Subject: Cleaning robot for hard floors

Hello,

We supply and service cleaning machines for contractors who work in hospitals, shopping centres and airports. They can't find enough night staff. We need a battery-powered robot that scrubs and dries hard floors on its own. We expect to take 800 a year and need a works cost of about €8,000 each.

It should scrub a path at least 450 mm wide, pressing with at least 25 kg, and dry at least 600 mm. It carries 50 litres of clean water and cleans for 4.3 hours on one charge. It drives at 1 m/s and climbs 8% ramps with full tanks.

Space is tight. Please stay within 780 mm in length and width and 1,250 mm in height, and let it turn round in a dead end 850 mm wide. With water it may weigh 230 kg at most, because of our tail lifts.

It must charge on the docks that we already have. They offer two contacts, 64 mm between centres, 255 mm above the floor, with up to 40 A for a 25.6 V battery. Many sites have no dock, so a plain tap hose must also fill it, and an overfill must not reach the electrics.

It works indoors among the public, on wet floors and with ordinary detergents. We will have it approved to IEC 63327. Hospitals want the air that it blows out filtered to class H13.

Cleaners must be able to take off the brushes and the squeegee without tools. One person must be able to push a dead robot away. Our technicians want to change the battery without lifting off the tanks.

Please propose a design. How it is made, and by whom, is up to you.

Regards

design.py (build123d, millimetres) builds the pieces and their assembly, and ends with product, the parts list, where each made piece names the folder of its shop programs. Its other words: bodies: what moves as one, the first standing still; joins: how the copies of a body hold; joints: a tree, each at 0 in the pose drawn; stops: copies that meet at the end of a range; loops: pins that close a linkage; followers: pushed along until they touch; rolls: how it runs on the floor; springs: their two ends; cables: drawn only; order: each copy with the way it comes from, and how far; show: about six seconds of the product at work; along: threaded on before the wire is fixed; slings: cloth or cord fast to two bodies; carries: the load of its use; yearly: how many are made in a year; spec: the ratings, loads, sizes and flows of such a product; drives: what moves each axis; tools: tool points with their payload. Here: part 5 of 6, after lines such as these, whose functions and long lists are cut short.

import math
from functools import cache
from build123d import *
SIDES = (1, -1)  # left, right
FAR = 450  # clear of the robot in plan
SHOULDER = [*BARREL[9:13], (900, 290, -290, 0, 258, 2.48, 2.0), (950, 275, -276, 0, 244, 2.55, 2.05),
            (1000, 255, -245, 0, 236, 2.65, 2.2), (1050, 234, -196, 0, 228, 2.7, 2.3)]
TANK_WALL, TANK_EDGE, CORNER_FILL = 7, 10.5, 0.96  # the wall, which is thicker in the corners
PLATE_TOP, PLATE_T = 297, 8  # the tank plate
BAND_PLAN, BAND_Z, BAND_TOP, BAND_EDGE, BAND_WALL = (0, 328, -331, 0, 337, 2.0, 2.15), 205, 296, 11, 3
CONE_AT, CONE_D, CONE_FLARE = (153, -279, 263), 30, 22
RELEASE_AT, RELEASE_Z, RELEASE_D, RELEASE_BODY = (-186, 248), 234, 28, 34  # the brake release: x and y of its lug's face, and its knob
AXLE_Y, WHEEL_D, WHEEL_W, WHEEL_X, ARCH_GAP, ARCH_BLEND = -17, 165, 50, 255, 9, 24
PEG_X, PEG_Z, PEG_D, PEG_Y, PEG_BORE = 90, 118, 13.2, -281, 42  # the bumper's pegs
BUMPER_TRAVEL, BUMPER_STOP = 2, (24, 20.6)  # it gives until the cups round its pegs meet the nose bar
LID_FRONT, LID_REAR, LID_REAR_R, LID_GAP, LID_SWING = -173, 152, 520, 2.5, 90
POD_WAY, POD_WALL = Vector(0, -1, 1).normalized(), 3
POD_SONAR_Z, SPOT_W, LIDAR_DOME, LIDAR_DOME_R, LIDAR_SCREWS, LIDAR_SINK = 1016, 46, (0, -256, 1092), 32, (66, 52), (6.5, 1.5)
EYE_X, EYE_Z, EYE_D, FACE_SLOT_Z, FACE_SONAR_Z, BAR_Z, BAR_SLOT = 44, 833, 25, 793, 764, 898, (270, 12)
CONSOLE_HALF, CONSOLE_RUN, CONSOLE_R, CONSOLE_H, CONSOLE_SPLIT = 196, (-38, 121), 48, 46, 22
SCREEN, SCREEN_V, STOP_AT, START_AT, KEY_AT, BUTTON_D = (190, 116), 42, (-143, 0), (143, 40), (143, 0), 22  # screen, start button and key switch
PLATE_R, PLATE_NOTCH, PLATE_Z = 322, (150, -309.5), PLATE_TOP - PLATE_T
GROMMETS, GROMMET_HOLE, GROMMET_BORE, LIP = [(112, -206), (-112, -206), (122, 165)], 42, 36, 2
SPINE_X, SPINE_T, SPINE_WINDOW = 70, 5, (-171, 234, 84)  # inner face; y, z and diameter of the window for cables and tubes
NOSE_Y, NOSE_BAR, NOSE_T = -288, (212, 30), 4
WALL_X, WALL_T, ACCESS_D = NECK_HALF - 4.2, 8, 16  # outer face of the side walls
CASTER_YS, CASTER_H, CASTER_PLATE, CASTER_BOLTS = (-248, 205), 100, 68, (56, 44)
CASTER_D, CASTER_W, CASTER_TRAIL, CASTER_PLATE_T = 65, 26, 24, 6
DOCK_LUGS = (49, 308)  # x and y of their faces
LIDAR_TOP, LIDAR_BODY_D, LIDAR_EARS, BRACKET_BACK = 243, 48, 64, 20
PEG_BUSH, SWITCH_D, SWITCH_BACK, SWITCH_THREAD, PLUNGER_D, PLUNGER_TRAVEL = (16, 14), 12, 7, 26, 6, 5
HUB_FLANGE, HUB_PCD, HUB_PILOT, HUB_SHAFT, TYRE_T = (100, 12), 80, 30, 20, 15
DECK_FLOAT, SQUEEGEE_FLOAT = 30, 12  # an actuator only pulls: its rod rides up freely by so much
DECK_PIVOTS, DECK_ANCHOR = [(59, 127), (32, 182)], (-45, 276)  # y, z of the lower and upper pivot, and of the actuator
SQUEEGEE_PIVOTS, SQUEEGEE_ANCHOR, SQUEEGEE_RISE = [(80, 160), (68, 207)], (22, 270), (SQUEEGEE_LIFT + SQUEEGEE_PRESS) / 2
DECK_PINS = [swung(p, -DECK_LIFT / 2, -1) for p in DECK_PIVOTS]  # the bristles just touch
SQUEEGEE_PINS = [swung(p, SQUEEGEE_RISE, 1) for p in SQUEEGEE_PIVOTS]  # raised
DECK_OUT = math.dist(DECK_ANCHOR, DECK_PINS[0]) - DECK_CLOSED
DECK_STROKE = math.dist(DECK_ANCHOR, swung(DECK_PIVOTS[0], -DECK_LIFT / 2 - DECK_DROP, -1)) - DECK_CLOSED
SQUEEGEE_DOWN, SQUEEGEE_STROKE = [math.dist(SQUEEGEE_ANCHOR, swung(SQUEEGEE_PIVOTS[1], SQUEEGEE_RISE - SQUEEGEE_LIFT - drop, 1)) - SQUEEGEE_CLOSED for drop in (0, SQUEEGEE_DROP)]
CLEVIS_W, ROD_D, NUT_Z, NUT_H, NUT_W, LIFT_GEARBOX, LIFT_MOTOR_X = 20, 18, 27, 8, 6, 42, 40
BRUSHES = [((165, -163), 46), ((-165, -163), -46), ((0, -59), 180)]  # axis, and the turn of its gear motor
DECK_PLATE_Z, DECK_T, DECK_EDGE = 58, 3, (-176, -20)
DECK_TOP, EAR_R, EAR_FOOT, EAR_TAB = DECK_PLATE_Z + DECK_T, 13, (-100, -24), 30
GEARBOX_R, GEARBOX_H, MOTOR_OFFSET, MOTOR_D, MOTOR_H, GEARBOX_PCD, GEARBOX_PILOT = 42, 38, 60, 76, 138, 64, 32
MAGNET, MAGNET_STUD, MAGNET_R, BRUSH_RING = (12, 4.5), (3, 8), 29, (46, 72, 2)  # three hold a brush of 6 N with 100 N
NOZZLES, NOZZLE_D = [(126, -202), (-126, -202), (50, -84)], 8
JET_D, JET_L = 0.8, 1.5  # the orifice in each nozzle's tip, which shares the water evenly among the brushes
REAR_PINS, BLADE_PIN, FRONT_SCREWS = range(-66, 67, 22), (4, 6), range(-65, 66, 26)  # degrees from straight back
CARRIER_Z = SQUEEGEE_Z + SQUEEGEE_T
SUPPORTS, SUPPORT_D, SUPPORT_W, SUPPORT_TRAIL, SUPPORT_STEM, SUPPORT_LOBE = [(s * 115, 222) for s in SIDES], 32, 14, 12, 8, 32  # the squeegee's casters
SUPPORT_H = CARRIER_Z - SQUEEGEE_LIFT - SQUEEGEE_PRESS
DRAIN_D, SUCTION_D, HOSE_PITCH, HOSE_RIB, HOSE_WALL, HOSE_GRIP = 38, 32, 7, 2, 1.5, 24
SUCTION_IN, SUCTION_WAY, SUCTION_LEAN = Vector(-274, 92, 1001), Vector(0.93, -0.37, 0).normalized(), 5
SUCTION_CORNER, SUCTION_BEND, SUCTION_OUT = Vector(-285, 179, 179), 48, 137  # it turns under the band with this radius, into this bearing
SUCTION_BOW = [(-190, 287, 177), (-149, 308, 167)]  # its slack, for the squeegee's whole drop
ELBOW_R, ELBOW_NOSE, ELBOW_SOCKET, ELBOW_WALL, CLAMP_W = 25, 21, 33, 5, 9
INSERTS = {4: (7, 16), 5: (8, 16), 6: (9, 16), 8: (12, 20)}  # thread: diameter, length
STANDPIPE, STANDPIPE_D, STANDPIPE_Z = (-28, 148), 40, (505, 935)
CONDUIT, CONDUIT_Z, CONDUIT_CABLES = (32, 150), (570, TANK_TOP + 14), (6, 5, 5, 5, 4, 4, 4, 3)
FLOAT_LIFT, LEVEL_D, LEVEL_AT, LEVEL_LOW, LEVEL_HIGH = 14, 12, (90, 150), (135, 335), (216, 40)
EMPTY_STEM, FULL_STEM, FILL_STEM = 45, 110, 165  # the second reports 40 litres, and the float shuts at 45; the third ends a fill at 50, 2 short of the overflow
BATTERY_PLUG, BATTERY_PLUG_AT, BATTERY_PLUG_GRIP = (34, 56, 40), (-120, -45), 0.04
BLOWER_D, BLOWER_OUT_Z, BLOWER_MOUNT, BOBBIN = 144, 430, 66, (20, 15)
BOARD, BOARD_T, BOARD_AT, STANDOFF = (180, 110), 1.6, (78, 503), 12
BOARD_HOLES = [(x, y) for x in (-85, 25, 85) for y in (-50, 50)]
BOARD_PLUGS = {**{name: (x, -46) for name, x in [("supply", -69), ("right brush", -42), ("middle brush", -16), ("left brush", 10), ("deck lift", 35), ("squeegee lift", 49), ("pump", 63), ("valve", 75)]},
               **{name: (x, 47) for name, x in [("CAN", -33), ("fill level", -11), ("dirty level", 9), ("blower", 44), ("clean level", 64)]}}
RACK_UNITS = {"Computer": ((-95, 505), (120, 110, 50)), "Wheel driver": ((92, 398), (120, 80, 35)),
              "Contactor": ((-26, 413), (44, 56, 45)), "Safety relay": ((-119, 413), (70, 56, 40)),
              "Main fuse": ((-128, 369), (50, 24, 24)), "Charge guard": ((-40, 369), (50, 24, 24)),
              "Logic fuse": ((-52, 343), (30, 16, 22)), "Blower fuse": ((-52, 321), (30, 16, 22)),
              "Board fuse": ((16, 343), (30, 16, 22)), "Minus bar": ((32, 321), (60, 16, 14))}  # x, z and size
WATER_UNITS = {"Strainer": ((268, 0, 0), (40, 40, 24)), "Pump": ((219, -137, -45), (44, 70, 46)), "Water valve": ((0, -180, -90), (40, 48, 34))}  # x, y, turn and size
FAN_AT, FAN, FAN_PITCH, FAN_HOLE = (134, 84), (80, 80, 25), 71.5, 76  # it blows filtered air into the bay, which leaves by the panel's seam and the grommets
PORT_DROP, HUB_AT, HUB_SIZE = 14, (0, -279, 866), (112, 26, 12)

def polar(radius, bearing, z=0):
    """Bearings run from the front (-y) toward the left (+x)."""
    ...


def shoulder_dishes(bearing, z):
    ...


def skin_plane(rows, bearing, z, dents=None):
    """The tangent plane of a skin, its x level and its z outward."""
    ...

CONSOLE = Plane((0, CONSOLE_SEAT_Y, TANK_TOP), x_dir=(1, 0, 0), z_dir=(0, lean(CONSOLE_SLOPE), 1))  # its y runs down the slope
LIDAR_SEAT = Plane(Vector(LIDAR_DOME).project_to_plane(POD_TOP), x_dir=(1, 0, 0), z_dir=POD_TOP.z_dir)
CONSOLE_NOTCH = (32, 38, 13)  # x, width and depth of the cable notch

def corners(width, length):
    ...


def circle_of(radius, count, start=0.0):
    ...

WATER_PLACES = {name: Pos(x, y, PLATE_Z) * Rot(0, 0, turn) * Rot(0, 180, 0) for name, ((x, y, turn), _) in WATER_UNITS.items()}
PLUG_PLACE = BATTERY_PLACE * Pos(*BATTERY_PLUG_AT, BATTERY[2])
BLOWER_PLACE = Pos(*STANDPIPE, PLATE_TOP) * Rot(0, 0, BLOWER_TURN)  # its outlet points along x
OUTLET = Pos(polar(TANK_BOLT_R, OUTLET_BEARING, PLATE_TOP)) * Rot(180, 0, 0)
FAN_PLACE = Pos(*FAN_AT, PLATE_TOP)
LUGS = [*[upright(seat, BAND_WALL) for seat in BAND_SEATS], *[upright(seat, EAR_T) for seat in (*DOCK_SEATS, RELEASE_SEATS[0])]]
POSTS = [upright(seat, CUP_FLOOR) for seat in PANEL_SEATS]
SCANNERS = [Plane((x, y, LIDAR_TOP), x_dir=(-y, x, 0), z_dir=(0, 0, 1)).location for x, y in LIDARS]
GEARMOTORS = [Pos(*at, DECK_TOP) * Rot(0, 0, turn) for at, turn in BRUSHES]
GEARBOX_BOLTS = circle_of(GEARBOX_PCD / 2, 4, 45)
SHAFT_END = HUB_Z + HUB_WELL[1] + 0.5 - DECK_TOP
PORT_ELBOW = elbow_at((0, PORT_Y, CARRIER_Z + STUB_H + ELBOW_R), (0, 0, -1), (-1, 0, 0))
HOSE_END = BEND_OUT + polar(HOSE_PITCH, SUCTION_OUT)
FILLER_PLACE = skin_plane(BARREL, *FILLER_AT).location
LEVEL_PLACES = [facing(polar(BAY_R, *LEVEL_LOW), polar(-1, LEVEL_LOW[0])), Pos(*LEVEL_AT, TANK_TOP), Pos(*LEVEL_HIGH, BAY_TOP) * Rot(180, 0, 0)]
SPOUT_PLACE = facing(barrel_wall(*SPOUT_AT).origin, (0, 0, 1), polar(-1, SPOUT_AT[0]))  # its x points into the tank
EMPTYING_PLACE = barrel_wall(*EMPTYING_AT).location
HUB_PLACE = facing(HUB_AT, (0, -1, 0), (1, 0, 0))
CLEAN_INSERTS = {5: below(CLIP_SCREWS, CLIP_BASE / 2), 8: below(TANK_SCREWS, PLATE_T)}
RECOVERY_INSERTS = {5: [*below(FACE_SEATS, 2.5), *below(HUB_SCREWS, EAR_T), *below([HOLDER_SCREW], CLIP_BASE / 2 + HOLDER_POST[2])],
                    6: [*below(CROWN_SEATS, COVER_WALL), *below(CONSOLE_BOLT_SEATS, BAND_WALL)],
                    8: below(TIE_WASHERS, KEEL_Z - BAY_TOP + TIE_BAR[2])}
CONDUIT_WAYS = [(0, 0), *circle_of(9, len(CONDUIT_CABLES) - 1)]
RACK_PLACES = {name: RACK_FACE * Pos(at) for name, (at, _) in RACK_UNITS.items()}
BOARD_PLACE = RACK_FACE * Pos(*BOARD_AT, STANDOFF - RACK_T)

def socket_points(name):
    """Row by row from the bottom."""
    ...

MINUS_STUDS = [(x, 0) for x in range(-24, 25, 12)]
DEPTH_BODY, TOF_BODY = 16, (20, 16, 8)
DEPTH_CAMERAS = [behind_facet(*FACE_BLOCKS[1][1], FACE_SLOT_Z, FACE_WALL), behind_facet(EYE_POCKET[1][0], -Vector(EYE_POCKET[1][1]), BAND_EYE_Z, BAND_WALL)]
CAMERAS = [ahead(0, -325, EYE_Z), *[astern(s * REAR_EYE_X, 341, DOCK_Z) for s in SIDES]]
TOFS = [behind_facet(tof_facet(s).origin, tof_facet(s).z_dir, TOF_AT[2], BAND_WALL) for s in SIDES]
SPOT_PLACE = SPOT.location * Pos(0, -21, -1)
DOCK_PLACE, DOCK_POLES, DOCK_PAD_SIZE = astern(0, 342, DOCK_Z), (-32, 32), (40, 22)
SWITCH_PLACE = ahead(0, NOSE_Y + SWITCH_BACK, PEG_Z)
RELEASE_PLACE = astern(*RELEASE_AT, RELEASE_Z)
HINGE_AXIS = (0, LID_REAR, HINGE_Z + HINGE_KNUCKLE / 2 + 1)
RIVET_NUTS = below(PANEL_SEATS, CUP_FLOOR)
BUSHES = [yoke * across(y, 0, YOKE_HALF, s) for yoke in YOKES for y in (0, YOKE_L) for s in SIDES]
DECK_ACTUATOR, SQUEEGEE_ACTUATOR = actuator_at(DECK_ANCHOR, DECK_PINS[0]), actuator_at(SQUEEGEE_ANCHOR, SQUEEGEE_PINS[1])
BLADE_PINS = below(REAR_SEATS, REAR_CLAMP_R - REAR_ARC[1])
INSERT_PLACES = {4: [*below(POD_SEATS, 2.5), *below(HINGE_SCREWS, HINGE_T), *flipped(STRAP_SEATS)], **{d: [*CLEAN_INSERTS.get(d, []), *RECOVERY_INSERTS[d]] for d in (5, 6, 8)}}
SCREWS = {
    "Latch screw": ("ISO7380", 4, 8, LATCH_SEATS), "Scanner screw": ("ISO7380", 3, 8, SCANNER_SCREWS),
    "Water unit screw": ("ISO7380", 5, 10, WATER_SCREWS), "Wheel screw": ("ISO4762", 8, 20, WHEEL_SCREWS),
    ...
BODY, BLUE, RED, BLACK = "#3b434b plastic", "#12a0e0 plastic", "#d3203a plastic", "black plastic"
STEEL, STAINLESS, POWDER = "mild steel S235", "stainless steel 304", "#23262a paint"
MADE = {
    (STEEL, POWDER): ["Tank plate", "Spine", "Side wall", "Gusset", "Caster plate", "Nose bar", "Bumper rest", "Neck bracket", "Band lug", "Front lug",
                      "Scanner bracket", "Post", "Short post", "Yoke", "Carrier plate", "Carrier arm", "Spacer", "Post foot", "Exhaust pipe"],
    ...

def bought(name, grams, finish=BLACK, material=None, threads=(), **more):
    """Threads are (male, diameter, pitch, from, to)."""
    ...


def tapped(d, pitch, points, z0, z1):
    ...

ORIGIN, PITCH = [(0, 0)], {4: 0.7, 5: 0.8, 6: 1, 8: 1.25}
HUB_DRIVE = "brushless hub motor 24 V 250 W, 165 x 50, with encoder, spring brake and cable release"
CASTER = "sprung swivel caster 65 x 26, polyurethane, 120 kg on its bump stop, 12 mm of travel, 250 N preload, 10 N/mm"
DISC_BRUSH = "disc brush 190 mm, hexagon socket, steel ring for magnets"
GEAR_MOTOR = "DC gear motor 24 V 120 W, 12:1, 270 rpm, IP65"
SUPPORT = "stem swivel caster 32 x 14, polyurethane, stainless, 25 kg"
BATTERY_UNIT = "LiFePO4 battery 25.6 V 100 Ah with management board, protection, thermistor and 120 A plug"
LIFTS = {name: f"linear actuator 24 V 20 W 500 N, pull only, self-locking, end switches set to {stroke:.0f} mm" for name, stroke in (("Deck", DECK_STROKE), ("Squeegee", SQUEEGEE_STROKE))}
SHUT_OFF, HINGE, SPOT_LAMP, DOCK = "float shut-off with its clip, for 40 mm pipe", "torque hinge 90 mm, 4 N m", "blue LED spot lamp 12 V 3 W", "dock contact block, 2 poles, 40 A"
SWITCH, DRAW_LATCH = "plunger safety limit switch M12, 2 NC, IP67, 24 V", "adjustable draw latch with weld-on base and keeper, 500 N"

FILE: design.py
BOUGHT = {
    "Rivet nut": bought("knurled closed-end rivet nut M6, flush head", 4, "zinc steel", STEEL, tapped(6, 1, ORIGIN, 0, 2 - INSERTS[6][1])),
    "Grommet": bought("cable grommet for a 42 mm hole", 5, "black rubber", "rubber EPDM"),
    "Spine grommet": bought("cable grommet for an 84 mm hole", 8, "black rubber", "rubber EPDM"),
    "Peg bush": bought("slit polymer clip bush 14 x 16 for 4 mm plate", 1, "#d8cf9a plastic", "acetal (POM)"),
    "Bumper switch": bought(SWITCH, 28, threads=[(True, SWITCH_D, 1, (0, 0, 0), (0, 0, SWITCH_THREAD))]), "Switch plunger": bought(SWITCH, 10, "stainless steel"),
    "Switch nut": bought("panel nut M12 x 1", 4, "zinc steel", threads=tapped(SWITCH_D, 1, ORIGIN, 4, 0)),
    "Scanner": bought("2D lidar, 12 V 2 W", 170, "#101114 plastic"),
    "Strainer": bought("water strainer with shut-off tap, 8 mm", 90, "white plastic", "PP"),
    "Pump": bought("diaphragm pump 24 V 15 W, 1 L/min", 480),
    "Water valve": bought("solenoid valve 24 V 6 W, three outlets", 210),
    "Wheel stator": bought(HUB_DRIVE, 2200, "#2a2c30 paint", "aluminium A380", tapped(8, 1.25, circle_of(HUB_PCD / 2, 4, 45), 0, HUB_FLANGE[1])),
    "Wheel rotor": bought(HUB_DRIVE, 3800, "#2a2c30 paint", "aluminium A380"),
    "Tyre": bought(HUB_DRIVE, 410, "#26282b rubber", "TPU"),
    "Caster race": bought(CASTER, 260, "zinc steel"), "Caster fork": bought(CASTER, 280, "zinc steel"), "Caster wheel": bought(CASTER, 130, "grey plastic", "PA6"),
    "Link bush": bought("polymer flanged bush 10 x 12 x 6", 1, "#d8cf9a plastic", "acetal (POM)"),
    "E-clip": {"bought": "DIN6799 8", "finish": "stainless steel"},
    **{f"{name} actuator": bought(unit, 720, "aluminium") for name, unit in LIFTS.items()},
    **{f"{name} actuator rod": bought(unit, 140, "aluminium") for name, unit in LIFTS.items()},
    **{f"{name} actuator nut": bought(unit, 10, "brass") for name, unit in LIFTS.items()},
    "Support stem": bought(SUPPORT, 22, "stainless steel", threads=[(True, SUPPORT_STEM, 1, (0, 0, SUPPORT_H), (0, 0, SUPPORT_H + 11))]),
    "Support fork": bought(SUPPORT, 40, "stainless steel"), "Support wheel": bought(SUPPORT, 13, "grey plastic", "PA6"),
    "Support nut": bought("thin lock nut M8 x 1", 3, "stainless steel", STAINLESS, tapped(SUPPORT_STEM, 1, ORIGIN, 4, 0)),
    "Blade pin": {"bought": "ISO2338 {}x{}".format(*BLADE_PIN), "finish": "stainless steel"},
    "Toggle": bought(DRAW_LATCH, 25, "stainless steel", STAINLESS), "Toggle lug": bought(DRAW_LATCH, 10, "stainless steel", STAINLESS),
    "Tie washer": {"bought": "ISO7089 M8", "finish": "stainless steel"},
    "Brush motor": bought(GEAR_MOTOR, 4100, "#2a2c30 paint", "aluminium A380", tapped(6, 1, GEARBOX_BOLTS, 0, 12)),
    "Brush shaft": bought(GEAR_MOTOR, 100, "stainless steel", "stainless steel 420", tapped(6, 1, ORIGIN, SHAFT_END, SHAFT_END + 16)),
    "Magnet": bought("neodymium pot magnet 12 x 4.5 with stud M3 x 8", 4, "zinc steel", threads=[(True, MAGNET_STUD[0], 0.5, (0, 0, MAGNET[1]), (0, 0, MAGNET[1] + MAGNET_STUD[1]))]),
    "Magnet nut": {"bought": "ISO10511 M3", "finish": "stainless steel"},
    "Cover washer": bought("large washer ISO 7093 M6", 3, "stainless steel", STAINLESS),
    "Shaft washer": bought("large washer ISO 7093 M6", 3, "stainless steel", STAINLESS),
    "Brush": bought(DISC_BRUSH, 560, "#30343a plastic", "PP"), "Brush ring": bought(DISC_BRUSH, 38, "zinc steel", "galvanised steel DX51D"),
    "Nozzle": bought(f"bulkhead nozzle M8 x 1 for 6 mm tube, {JET_D} mm orifice", 3, material="acetal (POM)", threads=[(True, NOZZLE_D, 1, (0, 0, 0), (0, 0, -DECK_T - 4))]),
    "Nozzle nut": bought("panel nut M8 x 1", 1, threads=tapped(NOZZLE_D, 1, ORIGIN, 4, 0)),
    "Stud": {"bought": "STUD M6x20", "finish": "stainless steel"},
    "Knob": bought("star knob 50 mm, long hub, M6", 38, BLUE, "PA6", tapped(6, 1, ORIGIN, 0, 18)),
    "Battery": bought(BATTERY_UNIT, 21880, "#2f3a46 paint"), "Battery plug": bought(BATTERY_UNIT, 120, RED),
    "Standoff": {"bought": f"STANDOFF M3x{STANDOFF}"},
    "Computer": bought("fanless navigation computer 24 V 35 W, with inertial sensor and modem", 1000, "aluminium"),
    "Wheel driver": bought("two-channel brushless driver 24 V, 2 x 25 A, brake outputs, drive-inhibit input, safe torque off, CAN", 480, "aluminium"),
    "Contactor": bought("contactor 24 V 150 A with precharge and mirror contact", 380), "Main fuse": bought("bolt-down fuse 100 A in its holder", 70),
    "Safety relay": bought("two-channel safety relay 24 V 3 W, monitored reset", 190, "#e8c010 plastic"),
    "Charge guard": bought("ideal diode 40 A with its 40 A fuse", 90), "Board fuse": bought("blade fuse 40 A in its holder", 25), "Minus bar": bought("busbar 150 A, five studs", 85),
    "Brake release": bought("latching push knob with two Bowden cables and a positive-opening NC contact 24 V", 160, RED),
    "Intake filter": bought("fan filter 80 mm with louvre and mat, IP54", 45, material="ABS"),
    "Filter seal": bought("rubber sleeve seal 38 x 46 x 12", 8, "black rubber", "rubber EPDM"),
    "Conduit seal": bought("split cable entry cap for 32 mm pipe, 8 cables", 7, "black rubber", "rubber EPDM"),
    "Logic fuse": bought("blade fuse 7.5 A in its holder", 20), "Blower fuse": bought("blade fuse 20 A in its holder", 20),
    "Fan": bought("fan 80 x 25, 12 V 3 W, IP55", 95),
    "Bobbin": bought("rubber mount 20 x 15, M5 male and female", 14, "black rubber", threads=[(True, 5, 0.8, (0, 0, 0), (0, 0, -PLATE_T)), *tapped(5, 0.8, ORIGIN, BOBBIN[1], BOBBIN[1] - 7)]),
    "Blower": bought("brushless bypass blower 24 V 280 W with its own driver", 2300, "aluminium"),
    "Air filter": bought("H13 exhaust filter canister", 380, "white plastic", "PP"),
    "Duct": bought("flared rubber sleeve 40 x 68", 35, "black rubber", "rubber EPDM"),
    **{f"Insert M{d}": bought(f"knurled {'closed-end' if d == 4 else 'domed mould-in'} insert M{d} x {length}", d, "brass", "brass C360", tapped(d, PITCH[d], ORIGIN, 0, 2 - length)) for d, (_, length) in INSERTS.items()},
    "Water outlet": bought("spin-weld tank elbow, 8 mm", 4, "white plastic", "HDPE"),
    "Fill coupling": bought("spin-weld fill coupling with check valve", 55, "#2c3036 plastic", "HDPE"),
    "Drain coupling": bought("spin-weld drain coupling 19 mm with shut-off valve", 20, "#2c3036 plastic", "HDPE"),
    "Filler neck": bought("weld-on filler elbow 50 mm", 75, "#2c3036 plastic", "HDPE"), "Filler cap": bought("slip cap 50 mm", 16, BLUE, "HDPE"),
    **{name: bought(f"level sensor M12 x {stem}, 5 V, with its sealing washer", 15, threads=[(True, LEVEL_D, 1.75, (0, 0, 0), (0, 0, -TANK_WALL))])
       for name, stem in (("Empty sensor", EMPTY_STEM), ("Full sensor", FULL_STEM), ("Fill sensor", FILL_STEM))},
    "Float cage": bought(SHUT_OFF, 60, "white plastic", "PP"), "Float": bought(SHUT_OFF, 25, "#e8a010 plastic", "PP"),
    "Sensor hub": bought("USB and sensor hub with lamp drivers, 12 V", 60),
    "Depth camera": bought("stereo depth camera, USB 5 V 2 W", 70, "#101114 plastic"),
    "Camera": bought("colour camera, USB 5 V 1 W", 15, "#101114 plastic"),
    "Lamp": bought("LED camera lamp 12 V 1 W", 14, "#17191c plastic"),
    "Sonar": bought("ultrasonic sensor 5 V", 6, "#33363b plastic"),
    "Cliff sensor": bought("time-of-flight sensor 5 V", 3, "#101114 plastic"),
    "Light bar": bought("LED light bar 12 V 3 W in a diffuser", 28, "#1b9cff plastic"),
    "Screen": bought("8 inch touch screen 12 V 5 W", 420, "#0c0d10 plastic"),
    "Stop button": bought("emergency stop button 22 mm, 2 NC", 55, RED, threads=[(True, BUTTON_D, 1.5, (0, 0, 0), (0, 0, -14))]),
    "Start button": bought("push button 22 mm, 2 NO", 30, "stainless steel", threads=[(True, BUTTON_D, 1.5, (0, 0, 0), (0, 0, -14))]),
    "Key switch": bought("key switch 22 mm, 24 V 10 A", 60, "stainless steel", threads=[(True, BUTTON_D, 1.5, (0, 0, 0), (0, 0, -14))]),
    "Button nut": bought("panel nut M22 x 1.5", 3, threads=tapped(BUTTON_D, 1.5, ORIGIN, 4, 0)),
    "Lidar": bought("3D dome lidar 12 V 6.5 W, Ethernet", 265, "#0c0d10 plastic", threads=tapped(3, 0.5, corners(*LIDAR_SCREWS), -POD_WALL, -POD_WALL - 7)),
    "Spot lamp": bought(SPOT_LAMP, 35, "#101114 plastic"), "Spot lens": bought(SPOT_LAMP, 2, "#1560ff plastic"),
    "Fixed leaf": bought(HINGE, 55, "#2c3036 paint"), "Lid leaf": bought(HINGE, 40, "#2c3036 paint"),
    "Lid strap": bought("polyester webbing stay 20 mm, with two eyelets", 6, "black rubber", "fabric"),
    **{name: bought("worm-drive hose clamp 32 to 50 mm", 16, "stainless steel", STAINLESS) for name in ("Hose clamp", "Elbow clamp")},
    "Suction elbow": bought("hose elbow 32 mm", 70, BLUE, "TPE"), "Drain elbow": bought("weld-on elbow 32 mm with a barbed tail for 38 mm hose", 36, BLACK, "HDPE"),
    "Drain clip": bought("spring hose clip 38 mm", 8, "#2c3036 plastic", "PA6"), "Suction clip": bought("spring hose clip 32 mm", 7, "#2c3036 plastic", "PA6"),
    "Cuff holder": bought("spring hose clip 40 mm", 8, "#2c3036 plastic", "PA6"),
    "Drain hose": bought("corrugated drain hose 38 mm", 215, "#232528 plastic", "TPE", flexible=True),
    "Suction hose": bought("corrugated suction hose 32 mm", 200, "#232528 plastic", "TPE", flexible=True),
    "Dock block": bought(DOCK, 130), "Dock pad": bought(DOCK, 30, "copper", "copper"),
    **{name: {"bought": f"{standard} {'' if standard == 'TAPPING' else 'M'}{d}x{length}", "finish": "stainless steel"} for name, (standard, d, length, _) in SCREWS.items()},
    "Panel screw": bought("flanged button head screw ISO 7380-2 M6 x 12", 4, "stainless steel", STAINLESS, [(True, 6, 1, (0, 0, 0), (0, 0, -SCREWS["Panel screw"][2]))])}
PIECES = {**{name: {"folder": name.lower().replace(" ", "_"), "material": material, "finish": finish} for (material, finish), names in MADE.items() for name in names}, **BOUGHT}


# Supply: the battery, 25.6 V 100 Ah, feeds everything through its plug and the 100 A main fuse; all returns meet on the minus bar.
# Charging, 40 A: the dock's pads, through the charge guard, whose diode keeps them dead, to the main fuse and the minus bar.
# Logic rail, 25.6 V 4 A, through the 7.5 A fuse and the key switch: the safety relay, and the computer, which gives 12 V 3 A and USB 5 V to the lidars, screen, fan and sensor hub.
# Safety relay: both contacts of the stop button and of the bumper switch, and the computer's stop for what the lidars see. It opens the contactor and
# takes the wheel driver's enable, so the spring brakes close. Only the start button resets it, and only if the contactor's mirror contact has closed.
# The lidars slow and stop the robot; the bumper is for what they miss at a creep of 0.1 m/s. The brake release works without power.
# Wheel driver: both hub drives, each by a power cable and a cable for encoder and brake. CAN links it and the power board to the computer.
# The brake release's contact closes the driver's inhibit loop: with the brakes held open, or the lead broken, it stops the wheels by their motors and won't drive.
# Power board: three brush motors (5 A, each limited to 11.6 and fused at 15), two actuators (limited to 1 A), pump, valve and the blower's speed; it reads the three levels.
# Sensor hub: the face's cameras, lamps, light bar and sonar, and the pod's sonar and spot lamp. The other sensors go to the computer.
def cable(d, finish, *route):
    """A route of points on the frame, or of (body, point)."""
    stops = [(p[0], Vector(p[1])) if isinstance(tuple(p)[0], str) else ("frame", Vector(p)) for p in route]
    legs = [(b[1] - a[1]).normalized() for a, b in zip(stops, stops[1:])]
    ways = [(a + b).normalized() for a, b in zip([legs[0], *legs], [*legs, legs[-1]])]
    return {"d": d, "finish": finish, "through": [[body, [round(v, 1) for v in at], [round(v, 3) for v in way]] for (body, at), way in zip(stops, ways)]}


def plug(place, at, way, run=18):
    """The first two points of a cable that leaves a unit."""
    return [(place * Pos(Vector(at) + Vector(way) * k)).position for k in (0, run)]


def socket(name, k):
    return plug(RACK_PLACES[name], (*socket_points(name)[k], RACK_UNITS[name][1][2] + 4), (0, 0, 1), 10)


def minus_stud(k):
    return plug(RACK_PLACES["Minus bar"], (*MINUS_STUDS[k], RACK_UNITS["Minus bar"][1][2] + 8), (0, 0, 1), 16)


def terminal(name):
    return plug(BOARD_PLACE, (*BOARD_PLUGS[name], BOARD_T + 6), (0, 0, 1), 24)


def fuse_ends(name):
    size = RACK_UNITS[name][1]
    return [plug(RACK_PLACES[name], (s * size[0] * 0.3, 0, size[2] + 8), (0, 0, 1), 14) for s in (-1, 1)]


def through(hole, k):
    """Down through a grommet, side by side with the others."""
    x, y = tuple(Vector(GROMMETS[hole]) + polar(11.5, 36 * k))[:2]
    return [(x, y - (14 if hole < 2 else 8), 334), (x, y, PLATE_TOP), (x, y, PLATE_Z - 12)]


def aft(k):
    """Round the rack and along the battery's left side."""
    return [(165, -236, 335 + 9 * k), (192, -185, 335 + 9 * k), (194, -50, 335 + 9 * k), (180, 70, 335 + 9 * k)]


def aloft(k):
    """Over the rack and the battery, up the conduit and through its seal."""
    x, y = tuple(Vector(CONDUIT) + Vector(CONDUIT_WAYS[k]))[:2]
    return [(-78 + 7 * k, -215, 580), (-78 + 7 * k, -165, 579), (-30 + 7 * k, 0, 545), (x, y - 50, 528), (x, y - 10, 540),
            *[(x, y, z) for z in (CONDUIT_Z[0], CONDUIT_Z[0] + 15, CONDUIT_Z[1] - 15, CONDUIT_Z[1] + 5)]]


def on_shoulder(bearing, z, gap=5):
    wall = skin_plane(SHOULDER, bearing, z, shoulder_dishes)
    return wall.origin + wall.z_dir * gap


def to_brow(k):
    """From the conduit round the crown's well to the front of the recovery tank."""
    return [(50, 148 - 6 * k, 1066), (84, 134 - 6 * k, 1058), (136, 144, 1052 + 6 * k), (200, 124, 1044 + 7 * k), (222, 60, 1042 + 7 * k), (228, -30, 1038 + 6 * k),
            on_shoulder(70, 1026 + 5 * k, 7), on_shoulder(60, 1012 + 6 * k), on_shoulder(48, 1000 + 7 * k), on_shoulder(26, 975 + 9 * k)]


def to_console(k, *inside):
    notch = (CONSOLE_NOTCH[0] - 13 + 5.2 * k, CONSOLE_RUN[0] + 2, CONSOLE_SPLIT - 6)
    return [(notch[0], 154, 1066), *[CONSOLE.from_local_coords(p) for p in (notch, *inside)]]


def from_hub(x, edge):
    return plug(HUB_PLACE, (x, edge * HUB_SIZE[1] / 2, 4), (0, edge, 0), 8)


def to_pod(k, *end):
    return [*from_hub(-8 - 6 * k, 1), (-8 - 6 * k, -275, 911), on_shoulder(-3, 950, 8), (-4 * k, -250, 995), (4 - 8 * k, -260, 1013), *end]


def sided(s, *route):
    return [(s * x, y, z) for x, y, z in route]


def on(body, *route):
    return [(body, p) for p in route]


PLUS, MINUS, GREY, TUBE = "red rubber", "black rubber", "grey rubber", "white plastic"
POLES = [plug(PLUG_PLACE, (-BATTERY_PLUG[0] / 2, y, 28), (-1, 0, 0), 14) for y in (-18, 0, 18)]  # plus, minus, data
(FUSE_IN, FUSE_OUT), (LOGIC_IN, LOGIC_OUT), (BLOWER_IN, BLOWER_OUT), (BOARD_IN, BOARD_OUT), (CHARGE_OUT, CHARGE_IN) = map(
    fuse_ends, ("Main fuse", "Logic fuse", "Blower fuse", "Board fuse", "Charge guard"))
LIVE_IN, LIVE_OUT = [plug(RACK_PLACES["Contactor"], (x, 8, 53), (0, 0, 1), 12) for x in (-11, 11)]
COIL = [plug(RACK_PLACES["Contactor"], (x, -16, 51), (0, 0, 1), 10) for x in (-11, 0, 11)]  # its two ends, and the mirror contact
MOTOR_TOPS = [plug(g, (0, MOTOR_OFFSET, MOTOR_H), (0, 0, 1), 20)[::-1] for g in GEARMOTORS]
VALVE_Z = PLATE_Z - WATER_UNITS["Water valve"][1][2] - 8
BUTTON_BACKS = [[(x - math.copysign(30, x), v - 6, 16), (x - math.copysign(9, x), v, 18)] for x, v in (STOP_AT, START_AT, KEY_AT)]
CABLES = [
    cable(9, PLUS, *POLES[0], (-180, -140, 520), (-181, -185, 470), (-168, -232, 410), *FUSE_IN[::-1]),
    cable(9, MINUS, *POLES[1], (-190, -120, 510), (-182, -185, 420), (-166, -240, 352), (-100, -262, 326), (-20, -250, 316), *minus_stud(0)[::-1]),
    cable(4, GREY, *POLES[2], (-172, -110, 566), (-160, -178, 578), (-152, -244, 566), *socket("Computer", 14)[::-1]),  # the battery's data
    cable(9, PLUS, *FUSE_OUT, (-76, -262, 396), *LIVE_IN[::-1]),
    cable(8, PLUS, *LIVE_OUT, (14, -262, 422), *socket("Wheel driver", 6)[::-1]),
    cable(8, MINUS, *minus_stud(3), (46, -246, 346), *socket("Wheel driver", 0)[::-1]),
    cable(6, PLUS, *LIVE_OUT, (-4, -262, 384), *BOARD_IN[::-1]),
    cable(6, PLUS, *BOARD_OUT, (22, -250, 390), (10, -240, 440), *terminal("supply")[::-1]),
    cable(6, MINUS, *minus_stud(2), (32, -244, 350), (28, -252, 400), (16, -240, 448), *terminal("supply")[::-1]),
    cable(4, PLUS, *FUSE_OUT, (-88, -238, 354), *LOGIC_IN[::-1]),
    cable(4, PLUS, *LOGIC_OUT, (-52, -256, 380), (-44, -268, 470), (-46, -256, 560), *aloft(4), *to_console(4, (62, -18, 15), *BUTTON_BACKS[2])),  # to the key switch
    cable(4, PLUS, *socket("Safety relay", 4), (-140, -262, 460), (-70, -264, 556), *aloft(5), *to_console(3, (58, -12, 15), *BUTTON_BACKS[2])),  # and back
    cable(4, PLUS, *socket("Safety relay", 4), (-150, -252, 446), *socket("Computer", 0)[::-1]),
    cable(4, MINUS, *minus_stud(1), (0, -250, 340), (-104, -266, 430), *socket("Computer", 1)[::-1]),
    cable(3, MINUS, *minus_stud(1), (-4, -246, 334), (-110, -254, 380), *socket("Safety relay", 0)[::-1]),
    cable(5, GREY, *socket("Safety relay", 5), (-124, -266, 462), (-76, -266, 552), *aloft(3), *to_console(0, (0, -16, 15), *BUTTON_BACKS[0])),  # four cores
    cable(4, GREY, *socket("Safety relay", 6), (-106, -268, 462), (-40, -262, 556), *aloft(6), *to_console(2, (52, 0, 15), *BUTTON_BACKS[1])),
    cable(4, GREY, *socket("Safety relay", 7), (-94, -252, 446), *socket("Computer", 10)[::-1]),
    cable(5, GREY, *socket("Safety relay", 1), (-126, -252, 372), *through(1, 3), (-92, -196, 240), (-SPINE_X, -192, 224), (-36, -204, 170), (-8, -222, 126),
          *plug(SWITCH_PLACE, (0, 0, -22), (0, 0, -1), 14)[::-1]),  # four cores
    cable(3, GREY, *socket("Safety relay", 2), (-60, -258, 412), (30, -256, 412), *socket("Wheel driver", 7)[::-1]),  # enable
    *[cable(3, lead, *socket("Safety relay", 3), (-62 + 6 * k, -254, 392 + 4 * k), *COIL[k][::-1]) for k, lead in enumerate([PLUS, MINUS, GREY])],
    cable(4, GREY, *socket("Computer", 13), (20, -262, 476), (76, -250, 432), *socket("Wheel driver", 8)[::-1]),  # CAN
    cable(4, GREY, *socket("Computer", 20), (0, -254, 546), *terminal("CAN")[::-1]),
    cable(5, PLUS, *LIVE_OUT, (-30, -262, 366), (-56, -246, 330), *BLOWER_IN[::-1]),
    cable(5, PLUS, *BLOWER_OUT, (10, -244, 332), (110, -258, 368), *aft(4), (80, 112, 364), *plug(BLOWER_PLACE, (-48, 0, 62), (-1, 0, 0))[::-1]),
    cable(5, MINUS, *minus_stud(4), (110, -262, 390), *aft(9), (80, 112, 396), *plug(BLOWER_PLACE, (-48, 0, 87), (-1, 0, 0))[::-1]),
    cable(3, GREY, *terminal("blower"), (160, -245, 480), *aft(5), (80, 112, 378), *plug(BLOWER_PLACE, (-48, 0, 76), (-1, 0, 0))[::-1]),
    *[cable(2, lead, *socket("Computer", 12), (-10, -268, 440 + 4 * k), (100, -264, 402 + 9 * k), *aft(7 + k)[:3], (204 + 4 * k, 50, 360), (198 + 3 * k, 80 + 4 * k, 318),
            *plug(FAN_PLACE, (FAN[0] / 2, 4 * k, 12), (1, 0, 0), 10)[::-1]) for k, lead in enumerate([PLUS, MINUS])],
    cable(3, GREY, *terminal("clean level"), (172, -238, 500), *aft(6), (152, 125, 360), *plug(LEVEL_PLACES[0], (0, 0, 12), (0, 0, 1), 12)[::-1]),
    cable(3, GREY, *terminal("fill level"), (80, -212, 578), (120, -150, 576), (204, 20, 562), *plug(LEVEL_PLACES[2], (0, 0, 12), (0, 0, 1), 10)[::-1]),
    cable(6, PLUS, *FUSE_OUT, (-84, -246, 369), *CHARGE_OUT[::-1]),
    *[cable(6, lead, *end, (110, -254, z), *aft(k), *through(2, hole), (100 - 8 * n, 215, 262), (x * 1.2, 270, 252), *plug(DOCK_PLACE, (-x, 0, DOCK_LUGS[1] - DOCK_PLACE.position.Y), (0, 0, -1))[::-1])
      for n, (lead, end, z, k, hole, x) in enumerate([(PLUS, [*CHARGE_IN, (20, -256, 360)], 358, 3, 2, 20), (MINUS, minus_stud(4), 404, 10, 4, -20)])],  # charging

    *[cable(4, GREY, *socket("Computer", n), (-20, -266, 400 - 6 * k), (90, -260, 340 + 9 * k), *aft(k), *through(2, 6 + 2 * k), *route) for k, (n, route) in enumerate([
        (5, [(108, 215, 266), (94, 270, 257), *plug(CAMERAS[1], (0, 0, -22), (0, 0, -1))[::-1]]),
        (6, [(90, 205, 275), (0, 248, 272), (-84, 272, 258), *plug(CAMERAS[2], (0, 0, -22), (0, 0, -1))[::-1]]),
        (11, [(128, 180, 245), *plug(SCANNERS[1], (0, LIDAR_BODY_D / 2, -15), (0, 1, 0))[::-1]])])],
    *[cable(d, finish, *socket("Wheel driver", 4 - (s < 0) * 3 + k), *([(-20, -254, 340 + 9 * k)] if s < 0 else []), *through(s < 0, s * (2 + k)),
            *sided(s, (146 + 8 * k, -170, 256), (172 + 9 * k, -80, 240), (164 + 9 * k, -36, 160), (166 + 6 * k, -20, 100 + 6 * k), (WALL_X - 4, AXLE_Y, WHEEL_D / 2 - 5 + 10 * k)))
      for s in SIDES for k, (d, finish) in enumerate([(8, MINUS), (5, GREY)])],
    # The brakes' Bowden cables
    *[cable(5, MINUS, *plug(RELEASE_PLACE, (-5 * s, 0, -RELEASE_BODY), (0, 0, -1), 14), *way,
            *sided(s, (102, 110, 224), (104, 50, 150), (128, 6, 96), (166, AXLE_Y + 9, WHEEL_D / 2), (WALL_X - 4, AXLE_Y + 9, WHEEL_D / 2)))
      for s, way in zip(SIDES, [[(-130, 184, 250), (-60, 186, 270), (50, 182, 270)], [(-150, 160, 234)]])],
    cable(3, GREY, *socket("Wheel driver", 3), (68, -262, 328), (-12, -248, 330), (-46, -224, 350), *through(1, 4), (-112, -180, 279), (-146, -150, 280), (-202, -116, 280),
          *[(-212, y, 278) for y in (-80, 80, 130)], (-196, 174, 252), *plug(RELEASE_PLACE, (0, 7, -RELEASE_BODY), (0, 0, -1), 14)[::-1]),  # the brake release's contact, two cores
    cable(6, MINUS, *terminal("left brush"), (96, -248, 400), *through(0, 4), (120, -170, 256), *on("deck", *MOTOR_TOPS[0])),
    cable(6, MINUS, *terminal("right brush"), (20, -258, 390), (-75, -258, 350), *through(1, -4), (-120, -170, 256), *on("deck", *MOTOR_TOPS[1])),
    cable(6, MINUS, *terminal("middle brush"), (76, -248, 400), *through(0, 7), (90, -188, 250), (SPINE_X, -160, 246), (28, -136, 248), *on("deck", *MOTOR_TOPS[2])),
    cable(5, MINUS, *terminal("deck lift"), (112, -248, 400), *through(0, 6), (94, -175, 252), (SPINE_X, -148, 252), (50, -110, 256),
          *on("deck actuator", *plug(DECK_ACTUATOR, (LIFT_MOTOR_X, 19, 27), (0, 1, 0))[::-1])),
    cable(5, MINUS, *terminal("squeegee lift"), (124, -248, 400), *through(0, 5), (98, -166, 246), (SPINE_X, -144, 238), (64.5, -100, 238), (64.5, -45, 236), (64.5, -20, 232), (50, 12, 226),
          *on("squeegee actuator", *plug(SQUEEGEE_ACTUATOR, (LIFT_MOTOR_X, 19, 27), (0, 1, 0), 12)[::-1])),
    cable(4, MINUS, *terminal("pump"), (134, -248, 400), *through(0, 1), (140, -206, 248), (190, -172, 240), *plug(WATER_PLACES["Pump"], (0, -19, 52), (0, -1, 0), 12)[::-1]),
    cable(4, MINUS, *terminal("valve"), (144, -248, 400), *through(0, 8), (90, -202, 252), (SPINE_X, -198, 248), (40, -220, 254), (18, -214, 264), (14, -200, 266)),
    *[cable(3, GREY, *socket("Computer", 3 + (s > 0)), (s * 70 - 40, -268, 380), *through(s < 0, 0), *sided(s, (114, -240, 264), (132, -256, 263), (150, -258, 263), (CONE_AT[0], CONE_AT[1] + 6, CONE_AT[2]))) for s in SIDES],
    cable(3, GREY, *socket("Computer", 19), (-30, -272, 460), (30, -266, 364), *through(0, 9), (130, -214, 258), (176, -198, 258), *plug(TOFS[0], (0, 0, -TOF_BODY[2]), (0, 0, -1), 8)[::-1]),
    cable(3, GREY, *socket("Computer", 9), (-104, -268, 390), *through(1, 5), (-150, -166, 268), (-200, -176, 274), *plug(TOFS[1], (0, 0, -TOF_BODY[2]), (0, 0, -1), 8)[::-1]),
    cable(4, GREY, *socket("Computer", 7), (-140, -266, 390), *through(1, 9), (-118, -200, 245), *plug(SCANNERS[0], (0, LIDAR_BODY_D / 2, -15), (0, 1, 0))[::-1]),
    cable(4, GREY, *socket("Computer", 2), (-114, -264, 390), *through(1, 1), (-90, -238, 264), (-60, -256, 262), (-10, -276, 248), *plug(DEPTH_CAMERAS[1], (0, 0, -DEPTH_BODY), (0, 0, -1), 12)[::-1]),
    cable(6, GREY, *socket("Computer", 15), *aloft(0), *to_brow(0), on_shoulder(6, 940), (12, -275, 911), *from_hub(10, 1)[::-1]),
    cable(5, GREY, *socket("Computer", 16), *aloft(1), *to_brow(1), on_shoulder(10, 990, 7), (8, -246, 1003), (0, -262, 1020), *plug(LIDAR_SEAT.location, (0, -8, -POD_WALL - 26), (0, 0, -1), 12)[::-1]),
    cable(5, GREY, *socket("Computer", 17), *aloft(2), *to_console(1, (26, -8, 14), (26, 14, 20), (26, 22, CONSOLE_H - BAND_WALL - 12))),
    cable(3, GREY, *terminal("dirty level"), (50, -232, 574), *aloft(7), (26, 145, 1062), (50, 140, 1072), (76, 146, 1066), *plug(LEVEL_PLACES[1], (0, 0, 12), (0, 0, 1), 8)[::-1]),
    *[cable(4, GREY, *from_hub(s * 40, -1), (s * 43, -289, EYE_Z + 2), (s * EYE_X, -300, EYE_Z)) for s in SIDES],
    cable(3, GREY, *from_hub(0, -1), (0, -290, EYE_Z + 2), (0, -303, EYE_Z)),
    cable(4, GREY, *from_hub(20, -1), (20, -286, 828), *plug(DEPTH_CAMERAS[0], (20, 0, -DEPTH_BODY), (0, 0, -1), 8)[::-1]),
    cable(3, GREY, *from_hub(-24, -1), (-24, -283, 822), (-50, -286, 800), (-48, -294, 776), (-30, -299, 768), (-15, -301.5, FACE_SONAR_Z + 2)),
    cable(3, GREY, *from_hub(40, 1), (42, -288, BAR_Z - 2), (44, -297, BAR_Z)),
    cable(3, GREY, *to_pod(0, (2, -282, 1020), (0, -301, POD_SONAR_Z))),
    cable(4, GREY, *to_pod(1, (-4, -275, 1013), (-2, -291, 994), *plug(SPOT_PLACE, (0, 4, -20), (0, 0, -1), 10)[::-1])),
    # Clean water: tank, strainer, pump, valve, and a tube to each brush.
    cable(8, TUBE, *plug(OUTLET, (0, 13, PLATE_T + PORT_DROP), (0, 1, 0), 4), *plug(WATER_PLACES["Strainer"], (0, 32, PORT_DROP), (0, 1, 0), 4)[::-1]),
    cable(8, TUBE, *plug(WATER_PLACES["Strainer"], (0, -32, PORT_DROP), (0, -1, 0), 36), *plug(WATER_PLACES["Pump"], (0, 47, PORT_DROP), (0, 1, 0), 6)[::-1]),
    cable(8, TUBE, *plug(WATER_PLACES["Pump"], (0, -47, PORT_DROP), (0, -1, 0), 6), (150, -184, 271), (SPINE_X + 10, -177, 267), *plug(WATER_PLACES["Water valve"], (0, 36, PORT_DROP), (0, 1, 0), 4)[::-1]),
    *[cable(6, TUBE, *sided(s, (16, -180, VALVE_Z), (17, -180, 236), (40, -184, 216), (SPINE_X + 4, -186, 212)), *on("deck", *sided(s, (118, -198, 165), (126, -202, 100), (126, -202, DECK_TOP + 14)))) for s in SIDES],
    cable(6, TUBE, (0, -180, VALVE_Z), (0, -180, 234), (22, -174, 200), *on("deck", (50, -140, 165), (52, -98, 130), (*NOZZLES[2], 92), (*NOZZLES[2], DECK_TOP + 14))),
    cable(SUCTION_D - 2, "#232528 plastic", HOSE_END, HOSE_END + polar(14, SUCTION_OUT), *SUCTION_BOW, *on("squeegee", *plug(PORT_ELBOW, (0, 0, -ELBOW_R - ELBOW_SOCKET + 4), (0, 0, -1), 16)[::-1]))]


def each(name, *numbers):
    """Copies by their numbers; one number stands for all up to it."""
    return [f"{name}-{k}" for k in (range(1, numbers[0] + 1) if len(numbers) == 1 else numbers)]


def span(name, first, count):
    return each(name, first + count - 1)[first - 1:]


def screws_of(name):
    return each(name, len(SCREWS[name][3]))


def joined(kind, *pairs):
    """Joins each of some copies to one other."""
    return [[a, b, kind] for some, b in pairs for a in ([some] if isinstance(some, str) else some)]


def put(names, way, travel=FAR):
    return {"put": [names] if isinstance(names, str) else names, "from": [round(v, 4) for v in Vector(way).normalized()], "travel": travel}


def fit(name, places, first=1, way=1, travel=30):
    """Puts copies in, each along the z of its place."""
    return [put(f"{name}-{first + k}", Plane(p).z_dir * way, travel) for k, p in enumerate(places)]


def drive(name, first=1, count=None):
    *_, length, places = SCREWS[name]
    return fit(name, places[first - 1:][:count], first, travel=length + 4)


def group(name, steps, way, travel=FAR):
    return [{"group": name, "steps": steps}, put("@" + name, way, travel)]


def start(*names):
    return {"put": list(names)}


def pinned(first, count, side=1):
    """Link pins slide in from one side, and take their clips from below."""
    return [put(span("Link pin", first, count), (side, 0, 0)), put(span("E-clip", 2 * first - 1, 2 * count), BELOW, 16)]


def actuator(name):
    return [f"{name} actuator{part}-1" for part in ("", " nut", " rod")]


def bushed(k):
    return {"group": f"yoke {k}", "steps": [start(f"Yoke-{k}"), *fit("Link bush", BUSHES[4 * k - 4:4 * k], 4 * k - 3, travel=8)]}


def hinge(name, base, body, at, axis=(1, 0, 0), **more):
    return {"name": name, "type": "hinge", "on": base, "moves": body, "at": list(at), "axis": list(axis), **more}


def lift(name, pivots, pins, anchor, pin, place, travel, free, **more):
    """A parallelogram, and the actuator that it hangs on: the motor moves the nut, and the floor lifts the rod off it."""
    slide = {"type": "slide", "at": [0, *pin], "axis": list(Plane(place).z_dir)}
    return [hinge(f"{name} lower pivot", "frame", f"{name} lower yoke", (0, *pivots[0])), hinge(f"{name} level", f"{name} lower yoke", name, (0, *pins[0])),
            hinge(f"{name} upper pivot", "frame", f"{name} upper yoke", (0, *pivots[1])), hinge(f"{name} anchor", "frame", f"{name} actuator", (0, *anchor)),
            {"name": f"{name} lift", **slide, "on": f"{name} actuator", "moves": f"{name} nut", "range": travel},
            {"name": f"{name} float", **slide, "on": f"{name} nut", "moves": f"{name} rod", "range": [-free, 0], **more}]


ABOVE, BELOW, FRONT, BACK, LEFT, RIGHT = (0, 0, 1), (0, 0, -1), (0, -1, 0), (0, 1, 0), (1, 0, 0), (-1, 0, 0)
BRUSH_NAMES, SIDE_NAMES, CASTER_NAMES = ("left brush", "right brush", "middle brush"), ("left", "right"), ("front", "rear")
CLEAN_M5, CLEAN_M8 = len(CLEAN_INSERTS[5]), len(CLEAN_INSERTS[8])
RECOVERY_INSERT_NAMES = [*each("Insert M5", len(INSERT_PLACES[5]))[CLEAN_M5:], *each("Insert M6", len(INSERT_PLACES[6])), *each("Insert M8", len(INSERT_PLACES[8]))[CLEAN_M8:]]

BODIES = {
    "frame": ["Tank plate-1"],
    **{f"{side} wheel": [f"Wheel rotor-{k}", f"Tyre-{k}"] for k, side in enumerate(SIDE_NAMES, 1)},
    **{f"{end} fork": [f"Caster fork-{k}"] for k, end in enumerate(CASTER_NAMES, 1)},
    **{f"{end} caster": [f"Caster wheel-{k}"] for k, end in enumerate(CASTER_NAMES, 1)},
    **{f"{name} yoke": [f"Yoke-{k}", *span("Link bush", 4 * k - 3, 4)] for k, name in enumerate(["deck lower", "deck upper", "squeegee lower", "squeegee upper"], 1)},
    **{f"{name.lower()} actuator": [f"{name} actuator-1"] for name in LIFTS},
    **{f"{name.lower()} nut": [f"{name} actuator nut-1"] for name in LIFTS},
    "deck rod": ["Deck actuator rod-1", "Spring seat-1", "Deck spring-1"], "squeegee rod": ["Squeegee actuator rod-1"],
    **{f"{side} support {part}": [f"Support {part}-{k}"] for k, side in enumerate(SIDE_NAMES, 1) for part in ("fork", "wheel")},
    "deck": ["Deck plate-1", *each("Deck ear", 2), *each("Brush motor", 3), *screws_of("Gearbox screw"), *each("Nozzle", 3), *each("Nozzle nut", 3), *span("Link pin", 7, 2), *span("E-clip", 13, 4)],
    **{name: [*[f"{part}-{k}" for part in ("Brush shaft", "Brush hub", "Shaft washer", "Shaft screw", "Brush", "Brush ring")], *span("Magnet", 3 * k - 2, 3), *span("Magnet nut", 3 * k - 2, 3)]
       for k, name in enumerate(BRUSH_NAMES, 1)},
    "squeegee": ["Carrier plate-1", *each("Carrier arm", 2), "Squeegee plate-1", "Rear wall-1", "Front wall-1", "Port stub-1", "Rear blade-1", "Front blade-1", "Front clamp-1",
                 *each("Rear clamp", 2), *each("Toggle lug", 2), "Toggle-1", *each("Blade pin", len(BLADE_PINS)), *each("Support stem", 2), *each("Support nut", 2), "Elbow clamp-1",
                 *screws_of("Blade screw"), *each("Stud", 2), *each("Knob", 2), "Suction elbow-2", *span("Link pin", 9, 2), *span("E-clip", 17, 4)],
    "lid": ["Lid-1", "Lid leaf-1", *span("Hinge screw", 3, 2), *span("Insert M4", 7, 4), *screws_of("Strap screw")],
    "bumper": ["Bumper-1", "Skirt-1", "Skirt strip-1", *screws_of("Skirt screw")], "plunger": ["Switch plunger-1"],
    "float": ["Float-1"]}

JOINS = [
    # MIG fillets on the chassis and the carrier; TIG on the stainless deck and squeegee; spin and hot-gas welds in the polyethylene tanks.
    *joined("weld", ([*each("Spine", 2), *each("Side wall", 2), *each("Gusset", 2), *each("Band lug", len(LUGS)), *each("Scanner bracket", 2), *each("Post", 3), "Short post-1", "Exhaust pipe-1"], "Tank plate-1"),
            *[([*each("Caster plate", 2), "Nose bar-1", "Neck bracket-1", f"Gusset-{k}", *each("Spacer", k, k + 2)], f"Spine-{k}") for k in (1, 2)], *[([f"Gusset-{k}", f"Bumper rest-{k}"], f"Side wall-{k}") for k in (1, 2)],
            (each("Deck ear", 2), "Deck plate-1"), (each("Carrier arm", 2), "Carrier plate-1"), (["Rear wall-1", "Front wall-1", "Port stub-1"], "Squeegee plate-1"),
            ("Post foot-1", "Post-4"), *zip(each("Toggle lug", 2), each("Rear clamp", 2)), ("Drain elbow-1", "Drain pipe-1"),
            (["Water outlet-1", "Fill coupling-1", "Drain coupling-1", "Filler neck-1"], "Clean tank-1"), (["Standpipe-1", "Conduit-1", "Inlet pipe-1", "Drain pipe-1"], "Recovery tank-1")),
    *joined("press", *[(span("Link bush", 4 * k - 3, 4), f"Yoke-{k}") for k in range(1, 5)], ("Gasket-1", "Crown-1"), (["Blower-1", "Standpipe-1"], "Duct-1"),
            (["Inlet pipe-1", "Suction hose-1"], "Suction elbow-1"), ("Port stub-1", "Suction elbow-2"),
            (["Blower-1", "Air filter-1"], "Filter seal-1"), ("Conduit seal-1", "Conduit-1"), ("Battery plug-1", "Battery-1"), (each("Blade pin", len(BLADE_PINS)), "Rear wall-1"),
            ("Drain hose-1", "Drain elbow-1"), (["Drain hose-1", "Cap-1", "Tether-1"], "Cuff-1"), ("Tether-1", "Cap-1")),
    # Studs and standoffs clinch themselves; the covers' inserts are set hot; those of the tanks, and the dock's pads, are moulded in, and gripped as the plastic shrinks
    *joined("press", (each("Stud", 2), "Squeegee plate-1"), (each("Standoff", len(BOARD_HOLES)), "Rack-1"), (each("Insert M4", 6), "Crown-1"), (span("Insert M4", 7, 4), "Lid-1"),
            ([*each("Insert M5", CLEAN_M5), *each("Insert M8", CLEAN_M8)], "Clean tank-1"), (RECOVERY_INSERT_NAMES, "Recovery tank-1"), (each("Dock pad", 2), "Dock block-1")),
    *joined("crimp", *zip(each("Rivet nut", 5), [*each("Post", 4), "Short post-1"])),
    *joined("clamp", (each("Drain clip", 2), "Drain hose-1"), (each("Suction clip", 2), "Suction hose-1"), ("Cuff holder-1", "Cuff-1"),
            ("Hose clamp-1", "Drain hose-1"), ("Elbow clamp-1", "Suction elbow-2"), ("Float cage-1", "Standpipe-1")),
    *joined("snap", ("Latch-1", "Bumper-1"), (each("Grommet", 3), "Tank plate-1"), *zip(each("Spine grommet", 2), each("Spine", 2)), (each("Peg bush", 2), "Nose bar-1")),
    *joined("rests", ("Basket-1", "Recovery tank-1"), ("Filler cap-1", "Filler neck-1")),
    *joined("magnet", *[(span("Magnet", 3 * k - 2, 3), f"Brush ring-{k}") for k in range(1, 4)]),
    # Sensors, lamps and the screen are bonded into their windows with sealant, which keeps the water out.
    *joined("glue", (["Depth camera-1", "Camera-1", *each("Lamp", 2), "Sonar-1", "Light bar-1"], "Face-1"), (["Sonar-2", "Spot lamp-1"], "Brow pod-1"), ("Screen-1", "Console top-1"),
            (["Depth camera-2", *span("Sonar", 3, 2), *each("Cliff sensor", 2)], "Front band-1"), (span("Camera", 2, 2), "Rear band-1"))]

JOINTS = [
    *[hinge(f"{side} wheel", "frame", f"{side} wheel", (s * (WHEEL_X + WHEEL_W / 2), AXLE_Y, WHEEL_D / 2)) for s, side in zip(SIDES, SIDE_NAMES)],
    # Each caster also gives 12 mm on its springs, which keeps the drive wheels down at the foot of a ramp
    *[hinge(f"{end} swivel", "frame", f"{end} fork", (0, y, CASTER_H - 15), ABOVE) for y, end in zip(CASTER_YS, CASTER_NAMES)],
    *[hinge(f"{end} caster", f"{end} fork", f"{end} caster", (0, y + CASTER_TRAIL, CASTER_D / 2)) for y, end in zip(CASTER_YS, CASTER_NAMES)],
    *lift("deck", DECK_PIVOTS, DECK_PINS, DECK_ANCHOR, DECK_PINS[0], DECK_ACTUATOR, [-DECK_OUT, DECK_STROKE - DECK_OUT], DECK_FLOAT),
    *lift("squeegee", SQUEEGEE_PIVOTS, SQUEEGEE_PINS, SQUEEGEE_ANCHOR, SQUEEGEE_PINS[1], SQUEEGEE_ACTUATOR, [0, SQUEEGEE_STROKE], SQUEEGEE_FLOAT, after={"squeegee lift": SQUEEGEE_DOWN}),
    *[hinge(f"{side} support swivel", "squeegee", f"{side} support fork", (*at, CARRIER_Z - 8), ABOVE) for side, at in zip(SIDE_NAMES, SUPPORTS)],
    *[hinge(f"{side} support wheel", f"{side} support fork", f"{side} support wheel", (x, y + SUPPORT_TRAIL, CARRIER_Z - SUPPORT_H + SUPPORT_D / 2)) for side, (x, y) in zip(SIDE_NAMES, SUPPORTS)],
    *[hinge(name, "deck", name, (*at, DECK_TOP), ABOVE) for name, (at, _) in zip(BRUSH_NAMES, BRUSHES)],
    hinge("lid", "frame", "lid", HINGE_AXIS, RIGHT, range=[0, LID_SWING], holds_by=["Fixed leaf-1", "Lid leaf-1"]),
    # With the latch lifted, the bumper also pulls right off its pegs
    {"name": "bumper", "type": "slide", "on": "frame", "moves": "bumper", "at": [0, NOSE_Y, PEG_Z], "axis": BACK, "range": [0, BUMPER_TRAVEL]},
    {"name": "plunger", "type": "slide", "on": "frame", "moves": "plunger", "at": [0, NOSE_Y, PEG_Z], "axis": BACK, "range": [0, PLUNGER_TRAVEL]},
    {"name": "float", "type": "slide", "on": "frame", "moves": "float", "at": [*STANDPIPE, STANDPIPE_Z[1]], "axis": ABOVE, "range": [0, FLOAT_LIFT], "holds_by": "load"}]

ORDER = [
    start("Tank plate-1"), *group("spines", [start("Spine-1"), put(each("Caster plate", 2), RIGHT), put("Spine-2", RIGHT), put(each("Spacer", 4), BELOW)], BELOW),
    put(each("Side wall", 2), BELOW), put(each("Gusset", 2), BELOW), put([*each("Band lug", len(LUGS)), *each("Scanner bracket", 2), "Exhaust pipe-1"], BELOW),
    put("Neck bracket-1", FRONT), put("Nose bar-1", FRONT), put(each("Bumper rest", 2), BELOW), put([*each("Post", 3), "Short post-1"], ABOVE),
    *fit("Rivet nut", RIVET_NUTS[:3]), *fit("Rivet nut", RIVET_NUTS[4:], 5),
    put(each("Grommet", 3), ABOVE), put("Spine grommet-1", LEFT, 20), put("Spine grommet-2", RIGHT, 20), put(each("Peg bush", 2), FRONT),
    *group("switch", [start("Bumper switch-1", "Switch plunger-1"), put("Switch nut-1", FRONT, 60)], BACK, 70), put("Switch nut-2", FRONT), put("Latch-1", FRONT), *drive("Latch screw"),
    put(["Scanner-2", "Strainer-1", "Pump-1", "Intake filter-1"], BELOW), {"put": ["Water valve-1"], "path": [[0, 0, -20], [0, 15, 0], [0, 0, -300]]},
    *drive("Scanner screw", 3), *drive("Water unit screw"), *drive("Intake screw"),
    put("Neck cover-1", FRONT), *drive("Neck screw"), put("Scanner-1", (-1, -1, 0)), *drive("Scanner screw", 1, 2),
    *group("front band", [start("Front band-1"), put(["Depth camera-2", *span("Sonar", 3, 2), *each("Cliff sensor", 2), *each("Front lug", 2)], BACK), *drive("Front band screw")], FRONT),
    *drive("Front lug screw"),
    put(each("Bobbin", 3), ABOVE), put("Blower-1", ABOVE), *drive("Blower screw"),
    *group("filter", [start("Air filter-1"), put("Filter seal-1", -Plane(BLOWER_PLACE).x_dir)], Plane(BLOWER_PLACE).x_dir), *drive("Filter screw"), put("Duct-1", ABOVE),
    put("Fan-1", ABOVE), *drive("Fan screw"),
    *group("rack", [start("Rack-1"), put(each("Standoff", len(BOARD_HOLES)), BACK), put([*[f"{name}-1" for name in RACK_UNITS], "Power board-1"], FRONT), *drive("Unit screw"), *drive("Board screw")], ABOVE),
    *drive("Rack screw"), put(["Battery-1", "Battery plug-1"], RIGHT, 520), *drive("Battery screw"),
    *group("post", [start("Post-4"), put("Post foot-1", BELOW), *fit("Rivet nut", RIVET_NUTS[3:4], 4)], -Plane(POSTS[3]).y_dir), *drive("Foot screw"),
    {"group": "recovery tank", "steps": [
        start("Recovery tank-1"), *[step for d in (5, 6, 8) for step in fit(f"Insert M{d}", RECOVERY_INSERTS[d], len(CLEAN_INSERTS.get(d, [])) + 1)],
        put(["Standpipe-1", "Conduit-1"], BELOW, 500), put("Inlet pipe-1", -SUCTION_WAY), put("Drain pipe-1", BACK), put("Drain elbow-1", BACK), put(["Full sensor-1", "Conduit seal-1"], ABOVE),
        {"put": ["Float cage-1", "Float-1"], "path": [[0, 0, 24], [0, -150, 0], [0, 0, 200]]}]},
    *group("tanks", [start("Clean tank-1"), *[step for d, places in CLEAN_INSERTS.items() for step in fit(f"Insert M{d}", places)], put("Water outlet-1", BELOW), *fit("Fill coupling", [FILLER_PLACE]),
                     *fit("Drain coupling", [EMPTYING_PLACE]), put("Filler neck-1", -Plane(SPOUT_PLACE).x_dir), put("Filler cap-1", ABOVE),
                     *fit("Empty sensor", LEVEL_PLACES[:1], travel=60), put("Fill sensor-1", BELOW), put(["Front gasket-1", "Rear gasket-1"], ABOVE), put("@recovery tank", ABOVE),
                     put(each("Tie sleeve", 2), BELOW), put(each("Tie bar", 2), BELOW), put(each("Tie washer", 2), BELOW), *drive("Tie bolt")], ABOVE),
    *drive("Tank screw"),
    # The robot stands on a lift for what goes under it.
    *[put([f"{part}-{k}" for part in ("Wheel stator", "Wheel rotor", "Tyre")], (s, 0, 0)) for k, s in enumerate(SIDES, 1)], *drive("Wheel screw"),
    *[put([f"{part}-{k}" for part in ("Caster race", "Caster fork", "Caster wheel")], BELOW) for k in (1, 2)], *drive("Caster screw"),
    *[bushed(k) for k in range(1, 5)],
    *[{"group": f"hub {k}", "steps": [start(f"Brush hub-{k}"), put(span("Magnet", 3 * k - 2, 3), BELOW, 30), put(span("Magnet nut", 3 * k - 2, 3), ABOVE, 30)]} for k in range(1, 4)],
    {"group": "deck actuator", "steps": [start(*actuator("Deck")), put("Deck spring-1", Plane(DECK_ACTUATOR).z_dir), put("Spring seat-1", Plane(DECK_ACTUATOR).z_dir)]},
    *group("deck", [start("Deck plate-1"), put(each("Deck ear", 2), ABOVE), put(each("Nozzle", 3), ABOVE), put(each("Nozzle nut", 3), BELOW),
                    put(["Brush motor-3", "Brush shaft-3"], ABOVE),
                    put("@yoke 1", BACK), put("@yoke 2", BACK), put("@deck actuator", ABOVE), *pinned(7, 2),
                    *[put([f"Brush motor-{k}", f"Brush shaft-{k}"], ABOVE) for k in (1, 2)], *drive("Gearbox screw"),
                    *[put(f"@hub {k}", BELOW) for k in range(1, 4)], put(each("Shaft washer", 3), BELOW), *drive("Shaft screw"), *[put([f"Brush-{k}", f"Brush ring-{k}"], BELOW) for k in range(1, 4)]], BELOW),
    *pinned(1, 3),
    {"group": "carrier", "steps": [start("Carrier plate-1"), put(each("Carrier arm", 2), ABOVE), *[put([f"Support {part}-{k}" for part in ("stem", "fork", "wheel")], BELOW) for k in (1, 2)],
                                   put(each("Support nut", 2), ABOVE), put("@yoke 3", FRONT), put("@yoke 4", FRONT), put(actuator("Squeegee"), ABOVE), *pinned(9, 2)]},
    {"put": ["@carrier"], "path": [[0, 175, 0], [0, 0, -45], [0, 300, 0]]}, *pinned(4, 2), *pinned(6, 1, -1),
    *[{"group": f"{side} clamp", "steps": [start(f"Rear clamp-{k}"), put(f"Toggle lug-{k}", BACK)]} for k, side in enumerate(SIDE_NAMES, 1)],
    {"group": "port elbow", "steps": [start("Suction elbow-2"), put("Elbow clamp-1", BELOW, 30)]},
    *group("squeegee", [start("Squeegee plate-1"), put(["Rear wall-1", "Front wall-1"], BELOW), put("Port stub-1", ABOVE), put(each("Stud", 2), BELOW), *fit("Blade pin", BLADE_PINS),
                        put("Front blade-1", FRONT), put("Front clamp-1", FRONT), *drive("Blade screw"),
                        put("Rear blade-1", BACK), put("@left clamp", LEFT), put("@right clamp", RIGHT), put("Toggle-1", BACK),
                        put(each("Knob", 2), ABOVE, 30), put("@port elbow", ABOVE, 30)], BACK),
    put("Sensor hub-1", FRONT), *drive("Hub screw"),
    *group("face", [start("Face-1"), put(["Depth camera-1", "Camera-1", *each("Lamp", 2), "Sonar-1", "Light bar-1"], BACK)], FRONT), *drive("Face screw"),
